Electricians on building and refit jobs carry many reels of wire from the van to where they pull cable, and then need each reel to turn freely while they draw from it. Carried loose, reels get dropped and the wire tangles. They need a wire spool cart: one person wheels it in, parks it, and pays out from any reel. Parked, it must stay put without attention while wire is pulled by hand.

It works on concrete, screed and boards, among dust, offcuts and some rain, and travels in a van. One person lifts it in empty. Reels must stay on when the cart is tilted or bumped over a threshold. Reels are changed several times a day, often in gloves.

We expect to sell 3,000 a year through trade counters, where the price decides. We are a general metal fabricator: machining, laser cutting, presswork, tube and sheet bending, welding, painting and assembly. Regular suppliers cover castings, plastic mouldings, plating, rubber, timber, springs, fasteners and running gear.

| Need | Target or limit |
|---|---|
| Small reels, all at once | 8, up to 180 mm diameter, 300 mm wide, 10 kg each; bore 3/4 in (19.05 mm) |
| Large reels, instead of small ones | 2, up to 350 mm diameter, 300 mm wide, 34 kg each; bore 1-1/8 in (28.58 mm) |
| Total weight of reels | 68 kg (150 lb); no yielding at 1.5 times this |
| Overall size, parked | 950 high, 600 wide, 600 deep (mm) |
| Empty mass | 15 kg at most |
| Hand force to get the fully loaded cart rolling | 300 N at most, two hands |
| Parked on a slope, any reels within the limits | Upright at 5° in any direction |
| Changing a reel | No tools; no hand force over 50 N besides holding the reel |
| Works cost | €60 at most |

**Design reasoning**

**Eight small reels, or two large ones**

The reels set the size. Eight reels of 180 mm in one column need 1,440 mm, against a height limit of 950. Three columns take 540 mm of the 600 mm depth and leave almost nothing for a frame and wheels. Two columns of four fit. I space the axles 200 mm apart in height and 204 mm from front to rear, so neighbouring reels clear each other by at least 20 mm.

Two 350 mm reels side by side need 700 mm of depth, so they go one above the other. Each large axle sits in the middle of a group of four small ones, at heights of 230 and 630 mm. It is then 143 mm from each small axle (√(102² + 100²)). A small reel reaches 90 mm and the large axle's radius is 14 mm, which leaves 39 mm, so the large axles can stay in while all eight small reels turn. A 350 mm reel covers the four small axles round it, and those must come out first. The two large reels clear each other by 50 mm.

That gives ten axles held between two side frames. The frames are 344 mm apart inside their tubes, which lets a 300 mm reel in from the front.

**Side frames that stay light**

A sheet panel on each side would be simplest. To reach from the lowest axles to the highest it must be about 378 x 640 mm, and even in 1.5 mm steel the pair weighs 5.7 kg. Strips only where the axles need them weigh 2.8 kg a pair. The panels would take the cart to about 16.4 kg, over the limit.

So each side is a closed loop of 20 x 1.5 steel tube, 851 mm high and 418 mm deep, crossed by four straps of 40 x 2.5 strip on edge. Two upright straps, 50 x 2.5, stand between pairs of straps and carry the large axles. The worst case for a strap is a narrow 34 kg reel pushed hard to one side. If one strap took all 335 N at its middle, where an arrow is pierced through it, the stress would be 335 x 378 / 4 / 624 = 51 MPa. S235 steel yields at 235 MPa. Aluminium would save mass I don't need, at a price the cost aim doesn't allow.

Four cross tubes join the loops: top, bottom, and front and rear at half height. The ends of all but the top one are pressed flat along the loop tube they meet. The front and rear flats therefore stand upright and resist the frame swaying sideways. The top tube is also the handle, so its ends stay round and are notched to fit the loops. That gives 344 mm of round grip.

**Getting it onto its wheels**

Four castors would need brakes to hold the cart while wire is pulled. Two wheels at the rear and a plain foot need none: the cart stands on the bottom runs of its loops, and the user tips it back like a sack truck.

The wheels are bought: 160 x 37, solid rubber on ball bearings, rated at 80 kg each. Evenly loaded, each carries about (68 + 13) x 9.81 / 2 = 400 N. With 50 mm reels all hard to one side, one wheel gets 667 x 376 / 440 + 64 = 634 N, say 640 N or 65 kg, still within its rating. Solid tyres can't puncture on offcuts. Their axle is 234 mm behind the cart's middle and 80 mm up, so the parked tyres just touch the floor. Further forward the pull would be lighter, but a wheel 150 mm behind the middle would cover the lowest rear spool axle and stop it being drawn out.

With a foot braced against the axle, the pull at the top tube is 667 x 234 / 761 = 205 N for evenly spread reels, plus about 32 N for the cart. I take 240 N as the normal load case. At the middle of the top tube, across its vent hole, that gives 240 x 344 / 4 / 343 = 60 MPa. The load balances over the axle at about 34° of tilt, so it is easy to hold once back.

The loop's 70 mm bends end the flat of the foot 129 mm ahead of the middle. On that alone, a fully loaded cart dropped from a tilt could fall forward: let go at its balance point, the load drops √(234² + 350²) - 350 = 71 mm, and a rise of 19 mm would take it over. Care alone won't hold 81 kg, so a toe of 5 mm plate, on edge, is welded under each front bend. It reaches 73 mm ahead of the loop, nearly all the depth that is free, and stands on the floor up to 277 mm ahead of the middle. The load must then rise √(277² + 430²) - 430 = 81 mm, more than the drop can give it. With 1.5 times the reels, all hard to one side, and the whole cart balanced on its toes, one carries 1,000 x 338 / 364 + 66 = 995 N, and the upright behind it sees at most 995 x 78 / 375 = 207 MPa.

A 2.5 mm plate bracket behind each rear upright holds the axle. A stub axle on each would save a long bar, but the wheel's middle is 38 mm outside the bracket. That puts up to 640 x 38 = 24,300 N·mm across the plate, the way it is weakest, and lets the wheel lean. Instead a 20 mm tube with a 2.2 mm wall passes through both brackets and carries that moment across at 49 MPa, even without help from the bar inside. The bar is 15 mm, to suit the wheels, and lies in a 15.6 mm bore. The tube's ends space the wheels. Washers and split pins keep them on.

**Drawing an axle by hand**

Open slots would be quickest, but a bump could throw a reel out. I use closed holes, with a flange at one end of each axle and a bought linch pin at the other. Seen from the front, all flanges are on the right. The user flips the pin's ring, draws the pin, pushes the axle's left end in until the flange stands clear, and pulls the axle out by it.

The reel bores fix the diameters. A 19 mm tube with an 80 µm coat measures 19.16 and won't enter a 19.05 bore, so the small axles are 18 mm. The large ones are 28 mm, or 28.16 coated in 28.58. Solid 18 mm bars would add 4.6 kg across eight axles, so all are tube with a 1.2 mm wall. A narrow 34 kg reel at mid-span stresses the large axle to 335 x 364 / 4 / 649 = 47 MPa. A 10 kg one stresses the small axle to 36 MPa.

The strap holes are 1 mm over the bare axles, which leaves 0.68 mm once both are coated. End play is 4 mm.

**Making and joining it**

One tube size makes the loops and cross tubes, and one plate thickness makes the straps, brackets and flanges. At 24,000 straps and 24,000 small flanges a year, press tools pay. Straps are pierced, coined to take the burr off the holes, and cropped from strip. Brackets and flanges are blanked in compound dies. The toes are laser cut, and the top tube's ends are notched in a press.

A whole loop would swing its first leg into the bender, so each is two U-bends, butt welded 165 mm up. The front seam is ground flush. Closed tubes need vents for welding, and I put these where they also drain.

Each side is welded first: loop, foot, toe, four straps, two upright straps, bracket. Both sides then stand in a jig with rods through facing holes while the cross tubes and axle tube are welded in. The frame is powder coated red. The spool axles get their flanges, then a white coat. The plated wheel axle, wheels, washers and split pins go on next, and the ten spool axles with their linch pins last.

**Against the targets**

Small reels: met, eight of 180 x 300 with 20 mm between them, at up to 10 kg each and 68 kg in all. Large reels: met, two of 350 x 300. Strength: met by calculation for the steel parts; apart from a loaded lift, the highest stress worked out here is the 207 MPa in a front upright, with the cart on its toes, against 235. In the top tube, 1.5 times the 253 N pull below gives 380 x 344 / 4 / 343 = 95 MPa. The wheels' 80 kg is a rating for daily rolling, and covers the 65 kg above. It doesn't show that they pass the overload: 1.5 times the reels, all hard to one side, puts about 920 N or 94 kg on one wheel, 1.17 times its rating. A wheel must be pressed with that load, and stronger ones bought if it yields.

Size (950 x 600 x 600 at most): met, at 851 high, 500 wide over the wheel axle and 596 deep from toes to tyres. The 4 mm left in depth must cover welding and tyre tolerances. Mass (15 kg at most): met, at about 13.5 kg, of which the frame is 8.3, the spool axles and flanges 2.3, the wheel axle 0.7, and the wheels and pins about 2.2.

Pull (300 N at most): met, at about 237 N with an even load and 253 N with the front axles filled first. It is work for two hands, and the price of wheels set behind the frame.

Slope (5°): met by estimate. With only the four front axles loaded, at 10 kg each, the cart tips forward at about 28°; without its toes it would at about 9°. With only the top two of them loaded it is 25°, and with only the top two at the rear 17° backwards, over the tyres. With reels only 50 mm wide, all hard to one side on the six top axles, it tips sideways at about 6°, as (182 - 127) / 493 = 0.11, not counting any help from the tyres.

Reel change: no tools, met. The 50 N is a property of the bought pin and is to be tested, in gloves too; a pin with an easier ring must be bought if it takes more. A 34 kg reel also has to be held up at its holes while the axle goes through, which takes a second person. If the buyer can't count on one, the cart needs a rest under the reel, which isn't in the model yet.

Rain: paint, plating and drain holes protect the steel, but reels rub the white coat. Its wear must be tested, and the spool axles plated if it fails.

Cost: not shown. The €60 must be checked against quotes and welding times before release. The shared tube and plate, the pressed parts, the bought wheels and pins, and having no brakes all serve it.

The weak spots are my own trade-offs. With only the front axles loaded, a cart let go at its balance point drops its weight by 116 mm, and a rise of 53 mm takes it over the toes. The landing uses up part of that, but I can't say how much. So the cart should be loaded low and to the rear, and eased down, and drop tests must show that it stays up and that toes and loops don't bend. Otherwise the toes need rubber pads to soak up the fall, or thicker steel.

Only friction slows a reel, so a hard pull lets it overrun, and from a high reel it can tip a lightly loaded cart. With one nearly empty reel, 730 mm up, and wire drawn to the front, the toes raise the pull that tips it from 33 N to (13.5 x 9.81 x 511 - 32 x 761) / 730 = 59 N. That is 0.45 of the cart's weight, and on a floor that grips less it slides first. Hard pulls on a nearly empty cart must show that it neither tips nor slides. Staying put is unproven until then; if it moves, it needs a strap to tie it to something fixed, and if reels overrun, a drag that rubs on the reels themselves, as they can slip on their axles. To the rear the toes can't help, as the cart turns about its wheels: it tips at 32 x 761 / 730 = 33 N, and the 1.5 kg of mass still free, put at the toes' tips, would add only 1.5 x 9.81 x 511 / 730 = 10 N. So the arrow through every strap points to the front, the way to pull, and the cart is to be parked by it.

Loaded carts do get lifted up steps, by the top tube. That is 81.5 x 9.81 = 800 N, and up to 800 x 344 / 8 = 34,400 N·mm at each end. Ends pressed flat, 3 mm thick, would see about 750 MPa and yield; round ones see 34,400 / 375 = 92 MPa. If the loops twist and don't hold the ends, the middle sees 800 x 344 / 4 / 343 = 201 MPa, which leaves little for a jerk; if a trial bends it, the top tube needs a thicker wall. Until a loaded lift has been tested, the top tube is for pulling, and for lifting the cart only when empty.

Before the cart is released, it must pass the drop tests, the hard pulls and the loaded lift, a wheel its proof load, the linch pins their 50 N test and the white coat its wear test, and the cost must be checked.

design.py (build123d, millimetres) builds the pieces and their assembly, and ends with product, the parts list, where each made piece names the folder of its shop programs. Its other words: bodies: what moves as one, the first standing still; joins: how the copies of a body hold; joints: a tree, each at 0 in the pose drawn; after: joints that move first; holds_by: the pair that keeps a setting, or hand, or load; flexible: thin and springy; stops: copies that meet at the end of a range; rolls: how it runs on the floor; order: each copy with the way it comes from, and how far; show: about six seconds of the product at work; set: formed after fitting; comes_out: pulls right out; along: threaded on before the wire is fixed; carries: the load of its use; yearly: how many are made in a year; spec: the ratings, loads, sizes and flows of such a product.

FILE: design.py
"""Two-wheeled wire spool cart with eight small and two large spool axles."""
from math import cos, pi, radians, sin

from build123d import *


# Frame
HEIGHT, WIDTH, DEPTH = 851, 384, 418
TUBE_D, BEND_R = 20, 70
TUBE_WALL = 1.5
SEAM_Z = 165  # butt welds between loop and foot; a whole loop would strike the bender, so it has a front seam too, ground flush
SEAM_GAP = 0.4  # root gap of the rear seam
FLAT_L, FLAT_TAPER = 3, 24  # a cross tube's end is pressed shut so far, and is round again so much further on
FLAT_W = pi * (TUBE_D - TUBE_WALL) / 2 + TUBE_WALL
VENT_D, VENT_Y, VENT_TURN = 3, 60, 45  # vents, which also drain: under each foot, and slanting down from each cross tube
PLATE_T = 2.5  # straps, brackets and flanges
STRAP_W, POST_W = 40, 50
STRAP_Z, STRAP_PITCH, STRAP_ROWS = 130, 200, 4
BRACKET_W, BRACKET_H, BRACKET_R = 50, 240, 10
BRACKET_DROP = 27  # from the wheel axle to the lower end
SPAN = WIDTH - TUBE_D  # between the middles of the loops
SIDE_X, UPRIGHT_Y = SPAN / 2, (DEPTH - TUBE_D) / 2
STRAP_L, POST_L = DEPTH - 2 * TUBE_D, STRAP_PITCH - STRAP_W
CROSS_L = SPAN - TUBE_D
WELD_FIT = 0.2  # gap at a curved edge that is welded to a loop
NOTCH = 5  # depth of the top tube's notched ends
TOE_T, TOE_REACH, TOE_H, TOE_END, TOE_R = 5, 73, 110, 15, 5  # the reach is ahead of the loop; the ends are blunt
ARROW = ((-15, 0), (-3, -8), (-3, -3), (15, -3), (15, 3), (-3, 3), (-3, 8))  # through each strap, pointing to the front
STRAP_ZS = [STRAP_Z + row * STRAP_PITCH for row in range(STRAP_ROWS)]
POST_ZS = [z + STRAP_PITCH / 2 for z in STRAP_ZS[::2]]
MIDDLE_Z = sum(STRAP_ZS) / STRAP_ROWS

# Spool axles
SMALL_D, LARGE_D = 18, 28  # the largest stock tubes that, coated, run in 3/4 in (19.05) and 1-1/8 in (28.58) reel bores
SMALL_FLANGE_D, LARGE_FLANGE_D = 38, 54
SPOOL_WALL = 1.2
END_CHAMFER, BORE_CHAMFER = 0.4, 0.3  # the tail's lead-in and the head's weld groove; the broken edge of the tail's bore
SPOOL_PITCH = 204  # front to rear
SPOOL_YS = (-SPOOL_PITCH / 2, SPOOL_PITCH / 2)
HOLE_PLAY, FLANGE_PLAY, END_PLAY = 1, 0.4, 4
HOLE_CHAMFER = 0.5  # takes the burr off the strap holes and the cross holes
STAND_OFF = 3  # the part of the end play that lies behind the flange
PIN_HOLE_D, TAIL = 5, 8  # cross hole, and the tube beyond its middle

# Linch pin 4.5 x 40, with a spring ring
PIN_D, PIN_L = 4.5, 40
HEAD_X, HEAD_Y, HEAD_Z, HEAD_BACK = 10, 9, 11, 3
RING_R, RING_WIRE, RING_FLAT = 20, 2.5, 18.5
RING_PIVOT = (-(PIN_D + RING_WIRE) / 2, 0, HEAD_Z / 2)
FACE_X = SIDE_X + PLATE_T / 2  # outer faces of straps and brackets
FLANGE_X = FACE_X + STAND_OFF
PIN_X = -(FACE_X + END_PLAY - STAND_OFF + HEAD_BACK)
SPOOL_L = FLANGE_X + PLATE_T - PIN_X + TAIL

# Wheels: catalogue hand truck wheels
TYRE_D, TYRE_W, TREAD_W, SHOULDER_R = 160, 37, 31, 4
GROOVES, GROOVE_PITCH, GROOVE_W, GROOVE_DEPTH = 4, 6, 2, 1.5
DISC_D, DISC_BEND_R = 110, 3
DISC_T = 1.5
RIM_Z, RIM_R = 15, 51  # rim flange: its height over the middle plane, and where it begins
VALLEY_R = (36, 46)  # the ring on which the two discs meet
BOSS_Z, BOSS_R = 13, 23
HUB_D = 35
LIP_D, LIP_T = 40, 1.5
SEAL_D, SEAL_SINK = 32, 2
SLEEVE_D, SLEEVE_BORE, SLEEVE_L = 22, 15.1, 38  # the bearings' inner sleeve, a slip fit on a 15 axle
HUB_L = 2 * (BOSS_Z + DISC_T + LIP_T)
WHEEL_X, WHEEL_Y, WHEEL_Z = 220, DEPTH / 2 + BRACKET_W / 2, TYRE_D / 2

# Wheel axle: bright bar in a tube that passes through both brackets and spaces the wheels
AXLE_D, AXLE_CHAMFER = 15, 1
AXLE_TUBE_WALL, BRACKET_HOLE_D = 2.2, TUBE_D + 0.4  # the bore is 0.6 over the axle
WASHER_D, WASHER_BORE, WASHER_T = 24, 16, 3  # ISO 8738 16
SPLIT_HOLE_D, SPLIT_D, SPLIT_EYE_R, SPLIT_LEG, SPLIT_SPREAD = 3.2, 2.9, 2.9, 12, 35  # ISO 1234 3.2 x 28
AXLE_TIP = 6
WHEEL_PLAY = 0.3  # on each side of a wheel
AXLE_TUBE_L = 2 * (WHEEL_X - WHEEL_PLAY) - SLEEVE_L
WASHER_X = WHEEL_X + SLEEVE_L / 2
SPLIT_X = WASHER_X + WASHER_T + WHEEL_PLAY + SPLIT_HOLE_D / 2
AXLE_L = 2 * (SPLIT_X + AXLE_TIP)

ON_BASE = (Align.CENTER, Align.CENTER, Align.MIN)


def ring(outside, bore, length):
    """A ring or a length of tube, standing on z = 0."""
    with BuildPart() as part:
        with BuildSketch():
            Circle(outside / 2)
            Circle(bore / 2, mode=Mode.SUBTRACT)
        extrude(amount=length)
    return part.part


def hoop(rear, run, front):
    """Tube bent to a U: the heights of its rear end, its level run and its front end."""
    with BuildPart() as tube:
        with BuildLine(Plane.YZ) as path:
            FilletPolyline((UPRIGHT_Y, rear), (UPRIGHT_Y, run), (-UPRIGHT_Y, run), (-UPRIGHT_Y, front), radius=BEND_R)
        with BuildSketch(Plane((0, UPRIGHT_Y, rear))):
            Circle(TUBE_D / 2)
            Circle(TUBE_D / 2 - TUBE_WALL, mode=Mode.SUBTRACT)
        sweep(path=path.wire())
    return tube.part


def make_side_loop():
    return hoop(SEAM_Z + SEAM_GAP, HEIGHT - TUBE_D / 2, SEAM_Z)


def make_loop_foot():
    with BuildPart() as foot:
        add(hoop(SEAM_Z, TUBE_D / 2, SEAM_Z))
        with Locations((0, VENT_Y, 0)):
            Cylinder(VENT_D / 2, TUBE_D, mode=Mode.SUBTRACT)
    return foot.part


def make_toe():
    """A plate on edge under the loop's front bend; it has the loop's origin."""
    bend, nose = BEND_R + TUBE_D / 2, -DEPTH / 2 - TOE_REACH
    heel, middle, top = [(BEND_R - UPRIGHT_Y - (bend + WELD_FIT) * sin(radians(a)), bend - (bend + WELD_FIT) * cos(radians(a))) for a in (25, 55, 90)]
    with BuildPart() as toe:
        with BuildSketch(Plane.YZ) as outline:
            with BuildLine():
                ThreePointArc(heel, middle, top)
                Polyline(top, (top[0], TOE_H), (top[0] - TOE_END, TOE_H), (nose, TOE_END), (nose, 0), (heel[0], 0), heel)
            make_face()
            fillet(outline.vertices().group_by(Axis.X)[0], TOE_R)
        extrude(amount=TOE_T / 2, both=True)
    return toe.part


def make_cross_tube():
    """Both ends are pressed shut in the xy plane, and butt on the loops."""
    shut = CROSS_L / 2 - FLAT_L
    with BuildPart() as tube:
        with BuildSketch(Plane.YZ):
            Circle(TUBE_D / 2)
            Circle(TUBE_D / 2 - TUBE_WALL, mode=Mode.SUBTRACT)
        extrude(amount=shut - FLAT_TAPER)
        for inset, mode in ((0, Mode.ADD), (TUBE_WALL - 0.05, Mode.SUBTRACT)):  # the taper's outside, then its inside
            with BuildSketch(Plane.YZ.offset(shut - FLAT_TAPER)):
                SlotCenterToCenter(0.1, TUBE_D - 2 * inset)
            with BuildSketch(Plane.YZ.offset(shut)):
                SlotOverall(FLAT_W - 2 * inset, 2 * (TUBE_WALL - inset))
            loft(mode=mode)
        with BuildSketch(Plane.YZ.offset(shut)):
            SlotOverall(FLAT_W, 2 * TUBE_WALL)
        extrude(amount=FLAT_L)
        mirror(about=Plane.YZ)
        Cylinder(VENT_D / 2, TUBE_D, rotation=(180 + VENT_TURN, 0, 0), align=ON_BASE, mode=Mode.SUBTRACT)
    return tube.part


def make_top_tube():
    """The handle: round to its ends, which are notched to fit the loops."""
    with BuildPart() as tube:
        with BuildSketch(Plane.YZ):
            Circle(TUBE_D / 2)
            Circle(TUBE_D / 2 - TUBE_WALL, mode=Mode.SUBTRACT)
        extrude(amount=CROSS_L / 2 + NOTCH, both=True)
        with Locations((-SIDE_X, 0, 0), (SIDE_X, 0, 0)):
            Cylinder(TUBE_D / 2 + WELD_FIT, 2 * TUBE_D, rotation=(90, 0, 0), mode=Mode.SUBTRACT)
        Cylinder(VENT_D / 2, TUBE_D, rotation=(180 + VENT_TURN, 0, 0), align=ON_BASE, mode=Mode.SUBTRACT)
    return tube.part


def strap_plate(length, width, axle_d, places):
    """The holes are chamfered on the underside, where the punch leaves its burr."""
    with BuildPart() as strap:
        with BuildSketch():
            Rectangle(length, width)
            with Locations(places):
                Circle((axle_d + HOLE_PLAY) / 2, mode=Mode.SUBTRACT)
        extrude(amount=PLATE_T)
        chamfer(strap.edges().filter_by(GeomType.CIRCLE).group_by(Axis.Z)[0], HOLE_CHAMFER)
    return strap.part


def make_strap():
    """The arrow shows which way to pull wire."""
    with BuildPart() as strap:
        add(strap_plate(STRAP_L, STRAP_W, SMALL_D, [(y, 0) for y in SPOOL_YS]))
        with BuildSketch():
            Polygon(*ARROW)
        extrude(amount=PLATE_T, mode=Mode.SUBTRACT)
    return strap.part


def make_upright_strap():
    return strap_plate(POST_L, POST_W, LARGE_D, [(0, 0)])


def make_wheel_bracket():
    """The origin is the axle hole; x runs up the loop, and the edge at +y is welded to it."""
    with BuildPart() as bracket:
        with BuildSketch() as outline:
            with Locations((BRACKET_H / 2 - BRACKET_DROP, 0)):
                Rectangle(BRACKET_H, BRACKET_W)
            fillet(outline.vertices().group_by(Axis.Y)[0], BRACKET_R)
            Circle(BRACKET_HOLE_D / 2, mode=Mode.SUBTRACT)
        extrude(amount=PLATE_T)
    return bracket.part


def make_axle_tube():
    return ring(TUBE_D, TUBE_D - 2 * AXLE_TUBE_WALL, AXLE_TUBE_L)


def spool_axle(d):
    """The tail is at z = 0."""
    with BuildPart() as axle:
        add(ring(d, d - 2 * SPOOL_WALL, SPOOL_L))
        chamfer([end.outer_wire().edge() for end in axle.faces().filter_by(Plane.XY)], END_CHAMFER)
        chamfer(axle.faces().sort_by(Axis.Z)[0].inner_wires()[0].edges(), BORE_CHAMFER)
        with Locations(*[Plane((side * d / 2, 0, TAIL), z_dir=(side, 0, 0)) for side in (-1, 1)]):
            CounterSinkHole(PIN_HOLE_D / 2, PIN_HOLE_D / 2 + HOLE_CHAMFER, d / 2, 90)
    return axle.part


def make_small_axle():
    return spool_axle(SMALL_D)


def make_large_axle():
    return spool_axle(LARGE_D)


def make_small_flange():
    return ring(SMALL_FLANGE_D, SMALL_D + FLANGE_PLAY, PLATE_T)


def make_large_flange():
    return ring(LARGE_FLANGE_D, LARGE_D + FLANGE_PLAY, PLATE_T)


def make_linch_pin():
    """The origin is under the head, on the shank's axis."""
    with BuildPart() as pin:
        with Locations((HEAD_BACK - HEAD_X / 2, 0, 0)):
            Box(HEAD_X, HEAD_Y, HEAD_Z, align=ON_BASE)
        fillet(pin.edges().filter_by(Axis.Y).group_by(Axis.Z)[-1], HEAD_BACK)
        with BuildSketch():
            Circle(PIN_D / 2)
        extrude(amount=-PIN_L)
        chamfer(pin.edges().sort_by(Axis.Z)[0], 1)
        with Locations(RING_PIVOT):
            Cylinder(RING_WIRE / 2 + 0.05, HEAD_Y, rotation=(90, 0, 0), mode=Mode.SUBTRACT)
    return pin.part


def make_pin_ring():
    """The spring ring, shut against the shank; its two ends are drawn as one pivot."""
    with BuildSketch(Plane.YZ) as outline:
        with Locations((0, -RING_FLAT)):
            Circle(RING_R)
        split(bisect_by=Plane.XZ, keep=Keep.TOP)
        fillet(outline.vertices().group_by(Axis.Y)[-1], RING_WIRE)
    with BuildPart() as wire:
        with BuildSketch(Plane.XZ):
            Circle(RING_WIRE / 2)
        sweep(path=outline.sketch.wire())
    return wire.part


def dish(lift):
    """Half section of what lies under a disc's inner face, with that face raised by lift."""
    rim = DISC_D / 2
    with BuildSketch() as section:
        with BuildLine():
            FilletPolyline((0, BOSS_Z), (BOSS_R, BOSS_Z), *[(r, 0) for r in VALLEY_R], (RIM_R, RIM_Z), (rim, RIM_Z), radius=DISC_BEND_R)
            Polyline((rim, RIM_Z), (rim, -RIM_Z), (0, -RIM_Z), (0, BOSS_Z))
        make_face()
        offset(amount=lift)
        with Locations((0, -RIM_Z)):
            Rectangle(rim, 3 * RIM_Z, align=Align.MIN, mode=Mode.INTERSECT)
    return section.sketch


def make_wheel_disc():
    """The wheel's two pressed halves, back to back."""
    with BuildPart() as disc:
        with BuildSketch(Plane.XZ):
            add(dish(DISC_T))
            add(dish(0), mode=Mode.SUBTRACT)
            mirror(about=Plane.XZ)
        revolve(axis=Axis.Z)
        Hole(HUB_D / 2)
    return disc.part


def make_tyre():
    rim, tread = (DISC_D / 2, RIM_Z), (TYRE_D / 2, TREAD_W / 2)
    with BuildPart() as tyre:
        with BuildSketch(Plane.XZ) as section:
            add(dish(0))  # the bead, which the discs grip
            with Locations((VALLEY_R[1] + 1, 0)):
                Rectangle(DISC_D, TYRE_W, align=Align.MIN, mode=Mode.INTERSECT)
            with BuildLine():
                ThreePointArc(rim, ((DISC_D + TYRE_D) / 4, TYRE_W / 2), tread)
                Polyline(tread, (TYRE_D / 2, 0), (DISC_D / 2, 0), rim)
            make_face()
            fillet(section.vertices().group_by(Axis.X)[-1].sort_by(Axis.Y)[-1], SHOULDER_R)
            mirror(about=Plane.XZ)
            with Locations((TYRE_D / 2, 0)), GridLocations(0, GROOVE_PITCH, 1, GROOVES):
                SlotOverall(2 * GROOVE_DEPTH, GROOVE_W, mode=Mode.SUBTRACT)
        revolve(axis=Axis.Z)
    return tyre.part


def make_hub():
    """The wheel's hub and its two flanged bearings as one solid."""
    with BuildPart() as hub:
        Cylinder(HUB_D / 2, HUB_L)
        with Locations((0, 0, (HUB_L - LIP_T) / 2), (0, 0, (LIP_T - HUB_L) / 2)):
            Cylinder(LIP_D / 2, LIP_T)
        fillet(hub.edges().filter_by(GeomType.CIRCLE).filter_by(lambda e: abs(e.center().Z) > HUB_L / 2 - 0.1), 1)
        with Locations(Plane.XY.offset(HUB_L / 2), -Plane.XY.offset(-HUB_L / 2)):
            CounterBoreHole(SLEEVE_D / 2 + 0.05, SEAL_D / 2, SEAL_SINK, HUB_L / 2)
    return hub.part


def make_bearing_inner():
    return ring(SLEEVE_D, SLEEVE_BORE, SLEEVE_L)


def make_wheel_axle():
    with BuildPart() as axle:
        Cylinder(AXLE_D / 2, AXLE_L, rotation=(0, 90, 0))
        chamfer(axle.edges().filter_by(GeomType.CIRCLE), AXLE_CHAMFER)
        with GridLocations(2 * SPLIT_X, 0, 2, 1):
            Hole(SPLIT_HOLE_D / 2)
    return axle.part


def make_washer():
    return ring(WASHER_D, WASHER_BORE, WASHER_T)


def make_split_pin():
    """The origin is on the wheel axle's middle; the eye is below, the spread legs above."""
    reach = AXLE_D / 2
    tip = (SPLIT_LEG * sin(radians(SPLIT_SPREAD)), reach + SPLIT_LEG * cos(radians(SPLIT_SPREAD)))
    with BuildPart() as pin:
        with BuildLine(Plane.YZ) as path:
            FilletPolyline((0, -reach - 1), (0, reach), tip, radius=SPLIT_D)
        with BuildSketch(Plane.XY.offset(-reach - 1)):  # half-round wire
            Circle(SPLIT_D / 2)
            split(bisect_by=Plane.XZ, keep=Keep.BOTTOM)
        sweep(path=path.wire())
        mirror(about=Plane.XZ)
        with Locations((0, 0, -reach - SPLIT_EYE_R)):
            Torus(SPLIT_EYE_R - SPLIT_D / 4, SPLIT_D / 4, rotation=(0, 90, 0))
    return pin.part


# Where the copies stand
ALONG_X = Rot(0, 90, 0)  # a piece's z along the axles, its x downward
SIDES = [-SIDE_X, SIDE_X]
SMALL_AT = [(y, z) for z in STRAP_ZS for y in SPOOL_YS]
LARGE_AT = [(0, z) for z in POST_ZS]
PIN_AT = [Vector(PIN_X, y, z + d / 2) for d, places in ((SMALL_D, SMALL_AT), (LARGE_D, LARGE_AT)) for y, z in places]
OUTWARD = [Pos(0, WHEEL_Y, WHEEL_Z) * Rot(0, turn, 0) for turn in (-90, 90)]  # z outward along the wheel axle

if __name__ == "__main__":
    loop, cross, strap, post, bracket = make_side_loop(), make_cross_tube(), make_strap(), make_upright_strap(), make_wheel_bracket()
    small, large, small_flange, large_flange = make_small_axle(), make_large_axle(), make_small_flange(), make_large_flange()
    pin, pin_ring, disc, tyre, hub = make_linch_pin(), make_pin_ring(), make_wheel_disc(), make_tyre(), make_hub()
    foot, toe, inner, washer, split_pin = make_loop_foot(), make_toe(), make_bearing_inner(), make_washer(), make_split_pin()
    assembly = Compound(children=[
        *[Pos(x, 0, 0) * loop for x in SIDES],  # Side loop
        *[Pos(x, 0, 0) * foot for x in SIDES],  # Loop foot
        *[Pos(x, 0, 0) * toe for x in SIDES],  # Toe
        Pos(0, 0, HEIGHT - TUBE_D / 2) * make_top_tube(),  # Top tube-1
        *[Pos(0, 0, TUBE_D / 2) * cross],  # Cross tube
        *[Pos(0, y, MIDDLE_Z) * Rot(90, 0, 180) * cross for y in (-UPRIGHT_Y, UPRIGHT_Y)],  # Cross tube
        *[Plane.YZ.location * Pos(0, z, x - PLATE_T / 2) * strap for x in SIDES for z in STRAP_ZS],  # Strap
        *[Pos(x - PLATE_T / 2, 0, z) * ALONG_X * post for x in SIDES for z in POST_ZS],  # Upright strap
        *[Pos(x - PLATE_T / 2, WHEEL_Y, WHEEL_Z) * ALONG_X * Rot(0, 0, 180) * bracket for x in SIDES],  # Wheel bracket
        Pos(-AXLE_TUBE_L / 2, WHEEL_Y, WHEEL_Z) * ALONG_X * make_axle_tube(),  # Axle tube-1
        *[Pos(PIN_X - TAIL, y, z) * ALONG_X * small for y, z in SMALL_AT],  # Small axle
        *[Pos(PIN_X - TAIL, y, z) * ALONG_X * large for y, z in LARGE_AT],  # Large axle
        *[Pos(FLANGE_X, y, z) * ALONG_X * small_flange for y, z in SMALL_AT],  # Small flange
        *[Pos(FLANGE_X, y, z) * ALONG_X * large_flange for y, z in LARGE_AT],  # Large flange
        *[Pos(at) * pin for at in PIN_AT],  # Linch pin
        *[Pos(at + RING_PIVOT) * pin_ring for at in PIN_AT],  # Pin ring
        Pos(0, WHEEL_Y, WHEEL_Z) * make_wheel_axle(),  # Wheel axle-1
        *[side * Pos(0, 0, WHEEL_X) * tyre for side in OUTWARD],  # Tyre
        *[side * Pos(0, 0, WHEEL_X) * hub for side in OUTWARD],  # Hub
        *[side * Pos(0, 0, WHEEL_X) * disc for side in OUTWARD],  # Wheel disc
        *[side * Pos(0, 0, WHEEL_X - SLEEVE_L / 2) * inner for side in OUTWARD],  # Bearing inner
        *[side * Pos(0, 0, WASHER_X) * washer for side in OUTWARD],  # Washer
        *[Pos(x, WHEEL_Y, WHEEL_Z) * split_pin for x in (-SPLIT_X, SPLIT_X)],  # Split pin
    ])

# How it moves and goes together
RING_OPEN, RING_BACK, TILT, ON_ITS_BACK = 110, 180, 30, 98  # degrees
PIN_OUT = dict(enumerate([55] * len(SMALL_AT) + [150] * len(LARGE_AT), 1))
SPOOLS = dict(enumerate([(f"{size} axle-{n}", f"{size} flange-{n}", at)
                         for size, places in (("Small", SMALL_AT), ("Large", LARGE_AT)) for n, at in enumerate(places, 1)], 1))
NEAR_STRAPS = [*[f"Strap-{STRAP_ROWS + 1 + k // 2}" for k in range(len(SMALL_AT))], "Upright strap-3", "Upright strap-4"]


def copies(piece, group, count):
    """The names in the first, second, ... group of count copies."""
    return [f"{piece}-{(group - 1) * count + k + 1}" for k in range(count)]


def wheel(n):
    """The copies that turn with a wheel."""
    return [f"Tyre-{n}", f"Wheel disc-{n}", f"Hub-{n}"]

def wheel_steps(n, out):
    outward = {"from": [out, 0, 0], "travel": 70}
    return [
        {"put": [*wheel(n), f"Bearing inner-{n}"], **outward},
        {"put": [f"Washer-{n}"], **outward},
        {"put": [f"Split pin-{n}"], "from": [0, 0, -1], "travel": 35},
    ]


def spool_steps(n):
    axle, flange, _ = SPOOLS[n]
    return [
        {"group": f"axle {n}", "steps": [{"put": [axle]}, {"put": [flange], "from": [1, 0, 0], "travel": 10}]},
        {"put": [f"@axle {n}"], "from": [1, 0, 0], "travel": SPOOL_L + 10},
        {"put": [f"Linch pin-{n}", f"Pin ring-{n}"], "from": [0, 0, 1], "travel": PIN_L},
    ]


RED, WHITE = "#96142e paint", "white paint"
STEEL = "mild steel S235"
WHEEL = "hand truck wheel 160 x 37, solid rubber on pressed steel, ball bearings, for a 15 axle, 80 kg"
product = {
    "name": "Wire spool cart",
    "yearly": 3000,
    "pieces": {
        "Side loop": {"folder": "side_loop", "material": STEEL, "finish": RED},
        "Loop foot": {"folder": "loop_foot", "material": STEEL, "finish": RED},
        "Toe": {"folder": "toe", "material": STEEL, "finish": RED},
        "Top tube": {"folder": "top_tube", "material": STEEL, "finish": RED},
        "Cross tube": {"folder": "cross_tube", "material": STEEL, "finish": RED},
        "Strap": {"folder": "strap", "material": STEEL, "finish": RED},
        "Upright strap": {"folder": "upright_strap", "material": STEEL, "finish": RED},
        "Wheel bracket": {"folder": "wheel_bracket", "material": STEEL, "finish": RED},
        "Axle tube": {"folder": "axle_tube", "material": STEEL, "finish": RED},
        "Small axle": {"folder": "small_axle", "material": STEEL, "finish": WHITE},
        "Large axle": {"folder": "large_axle", "material": STEEL, "finish": WHITE},
        "Small flange": {"folder": "small_flange", "material": STEEL, "finish": WHITE},
        "Large flange": {"folder": "large_flange", "material": STEEL, "finish": WHITE},
        "Wheel axle": {"folder": "wheel_axle", "material": "steel C45", "finish": "zinc steel"},
        "Tyre": {"bought": WHEEL, "material": "rubber NR", "finish": "black rubber"},
        "Hub": {"bought": WHEEL, "material": STEEL, "finish": "zinc steel"},
        "Wheel disc": {"bought": WHEEL, "material": "steel DC01", "finish": "#e22a28 paint"},
        "Bearing inner": {"bought": WHEEL, "material": STEEL, "finish": "zinc steel"},
        "Washer": {"bought": "washer ISO 8738 16", "material": STEEL, "finish": "zinc steel"},
        "Split pin": {"bought": "split pin ISO 1234 3.2 x 28", "material": STEEL, "finish": "zinc steel", "set": True},
        "Linch pin": {"bought": "linch pin 4.5 x 40", "material": STEEL, "finish": "zinc steel"},
        "Pin ring": {"bought": "linch pin 4.5 x 40", "material": "spring steel", "finish": "zinc steel", "flexible": True},  # spring wire; it is swung open as the pin goes in, not bent past the tube
    },
    "bodies": {
        "wheel axle": [],
        "frame": [*copies("Side loop", 1, 2), *copies("Loop foot", 1, 2), *copies("Toe", 1, 2), "Top tube-1", *copies("Cross tube", 1, 3), *copies("Strap", 1, 8), *copies("Upright strap", 1, 4), *copies("Wheel bracket", 1, 2), "Axle tube-1"],
        **{f"axle {n}": [axle, flange] for n, (axle, flange, _) in SPOOLS.items()},
        **{f"pin {n}": [f"Linch pin-{n}"] for n in SPOOLS},
        **{f"ring {n}": [f"Pin ring-{n}"] for n in SPOOLS},
        **{f"wheel {n}": wheel(n) for n in (1, 2)},
    },
    "joins": [
        # MIG welds of the frame, which is then powder coated
        *[[f"Side loop-{n}", piece, "weld"] for n in (1, 2) for piece in (f"Loop foot-{n}", *copies("Strap", n, 4)[1:], f"Wheel bracket-{n}", "Top tube-1", *copies("Cross tube", 1, 3)[1:])],
        *[[f"Loop foot-{n}", piece, "weld"] for n in (1, 2) for piece in (copies("Strap", n, 4)[0], f"Wheel bracket-{n}", f"Toe-{n}", "Cross tube-1")],
        *[[f"Upright strap-{n}", strap, "weld"] for n in (1, 2, 3, 4) for strap in copies("Strap", n, 2)],
        *[["Axle tube-1", f"Wheel bracket-{n}", "weld"] for n in (1, 2)],
        # TIG welds, flush on the flange's outer face, made before the coat
        *[[axle, flange, "weld"] for axle, flange, _ in SPOOLS.values()],
        # a split pin's legs are bent over the edge of its hole, with its eye held home
        *[[f"Split pin-{n}", "Wheel axle-1", "stake"] for n in (1, 2)],
    ],

    "joints": [
        {"name": "tilt", "type": "hinge", "on": "wheel axle", "moves": "frame", "at": [0, WHEEL_Y, WHEEL_Z], "axis": [1, 0, 0], "range": [-ON_ITS_BACK, 0], "holds_by": "hand"},
        *[{"name": f"wheel {n}", "type": "hinge", "on": "wheel axle", "moves": f"wheel {n}", "at": [x, WHEEL_Y, WHEEL_Z], "axis": [1, 0, 0]} for n, x in ((1, -WHEEL_X), (2, WHEEL_X))],
        # only the slide waits for the pin; an axle turns with its pin in place
        *[{"name": f"axle {n}", "type": "turn-slide", "on": "frame", "moves": f"axle {n}", "at": [0, y, z], "axis": [1, 0, 0],
           "range": [-STAND_OFF, SPOOL_L], "comes_out": True, "after": {f"ring {n}": RING_OPEN, f"pin {n}": PIN_OUT[n]}} for n, (_, _, (y, z)) in SPOOLS.items()],
        # a hand holds a pin that is drawn; once it is home, its shut ring catches under the tube and keeps it in
        *[{"name": f"pin {n}", "type": "slide", "on": f"axle {n}", "moves": f"pin {n}", "at": at, "axis": [0, 0, 1],
           "range": [0, PIN_OUT[n]], "comes_out": True, "holds_by": "hand", "after": {f"ring {n}": RING_OPEN}} for n, at in enumerate(PIN_AT, 1)],
        *[{"name": f"ring {n}", "type": "hinge", "on": f"pin {n}", "moves": f"ring {n}", "at": at + RING_PIVOT, "axis": [0, 1, 0],
           "range": [0, RING_BACK], "holds_by": [f"Pin ring-{n}", f"Linch pin-{n}"]} for n, at in enumerate(PIN_AT, 1)],
    ],
    "stops": [
        *[{"joint": f"pin {n}", "at": 0, "between": [f"Linch pin-{n}", axle]} for n, (axle, _, _) in SPOOLS.items()],
        *[{"joint": f"axle {n}.slide", "at": -STAND_OFF, "between": [flange, strap]} for (n, (_, flange, _)), strap in zip(SPOOLS.items(), NEAR_STRAPS)],
    ],
    "rolls": {"along": [0, 1, 0], "wheels": [["wheel 1", "Tyre-1"], ["wheel 2", "Tyre-2"]]},
    "order": [
        *[{"group": f"side {n}", "steps": [
            {"put": [f"Side loop-{n}"]},
            {"put": [f"Loop foot-{n}"], "from": [0, 0, -1], "travel": 30},
            {"put": [f"Toe-{n}"], "from": [0, -1, 0], "travel": 30},
            {"put": copies("Strap", n, 4), "from": [1, 0, 0], "travel": 30},
            {"put": copies("Upright strap", n, 2), "from": [1, 0, 0], "travel": 30},
            {"put": [f"Wheel bracket-{n}"], "from": [0, 1, 0], "travel": 30}]} for n in (1, 2)],
        {"put": ["@side 1"]},
        {"put": ["Top tube-1", *copies("Cross tube", 1, 3), "Axle tube-1"], "from": [1, 0, 0], "travel": 30},
        {"put": ["@side 2"], "from": [1, 0, 0], "travel": 30},
        {"put": ["Wheel axle-1"], "from": [1, 0, 0], "travel": AXLE_L},
        *[step for n, out in ((1, -1), (2, 1)) for step in wheel_steps(n, out)],
        *[step for n in SPOOLS for step in spool_steps(n)],
    ],
    "show": [
        {"move": {"tilt": -TILT}, "seconds": 0.8},
        {"move": {"roll": 400}, "seconds": 1.2},
        {"move": {"tilt": 0}, "seconds": 0.8},
        {"move": {"ring 7": RING_OPEN}, "seconds": 0.3},
        {"move": {"pin 7": PIN_OUT[7]}, "seconds": 0.4},
        {"move": {"axle 7.slide": 300}, "seconds": 0.7},
        {"move": {"axle 7.slide": 0}, "seconds": 0.7},
        {"move": {"pin 7": 0}, "seconds": 0.4},
        {"move": {"ring 7": 0}, "seconds": 0.3},
        {"move": {f"axle {n}.turn": 360 for n in SPOOLS}, "seconds": 1, "steady": True},
    ],
    "carries": [{"on": [axle for axle, _, _ in SPOOLS.values()], "newtons": 670}],  # 68 kg of reels
    "spec": {"size": [None, None, HEIGHT], "loads": [
        {"on": "Top tube-1", "newtons": 240, "way": [0, 1, 0]},  # the pull that tilts the loaded cart
        {"on": "Large axle-2", "newtons": 335, "way": [0, 0, -1]},  # half of the rating on one reel
    ]},
}
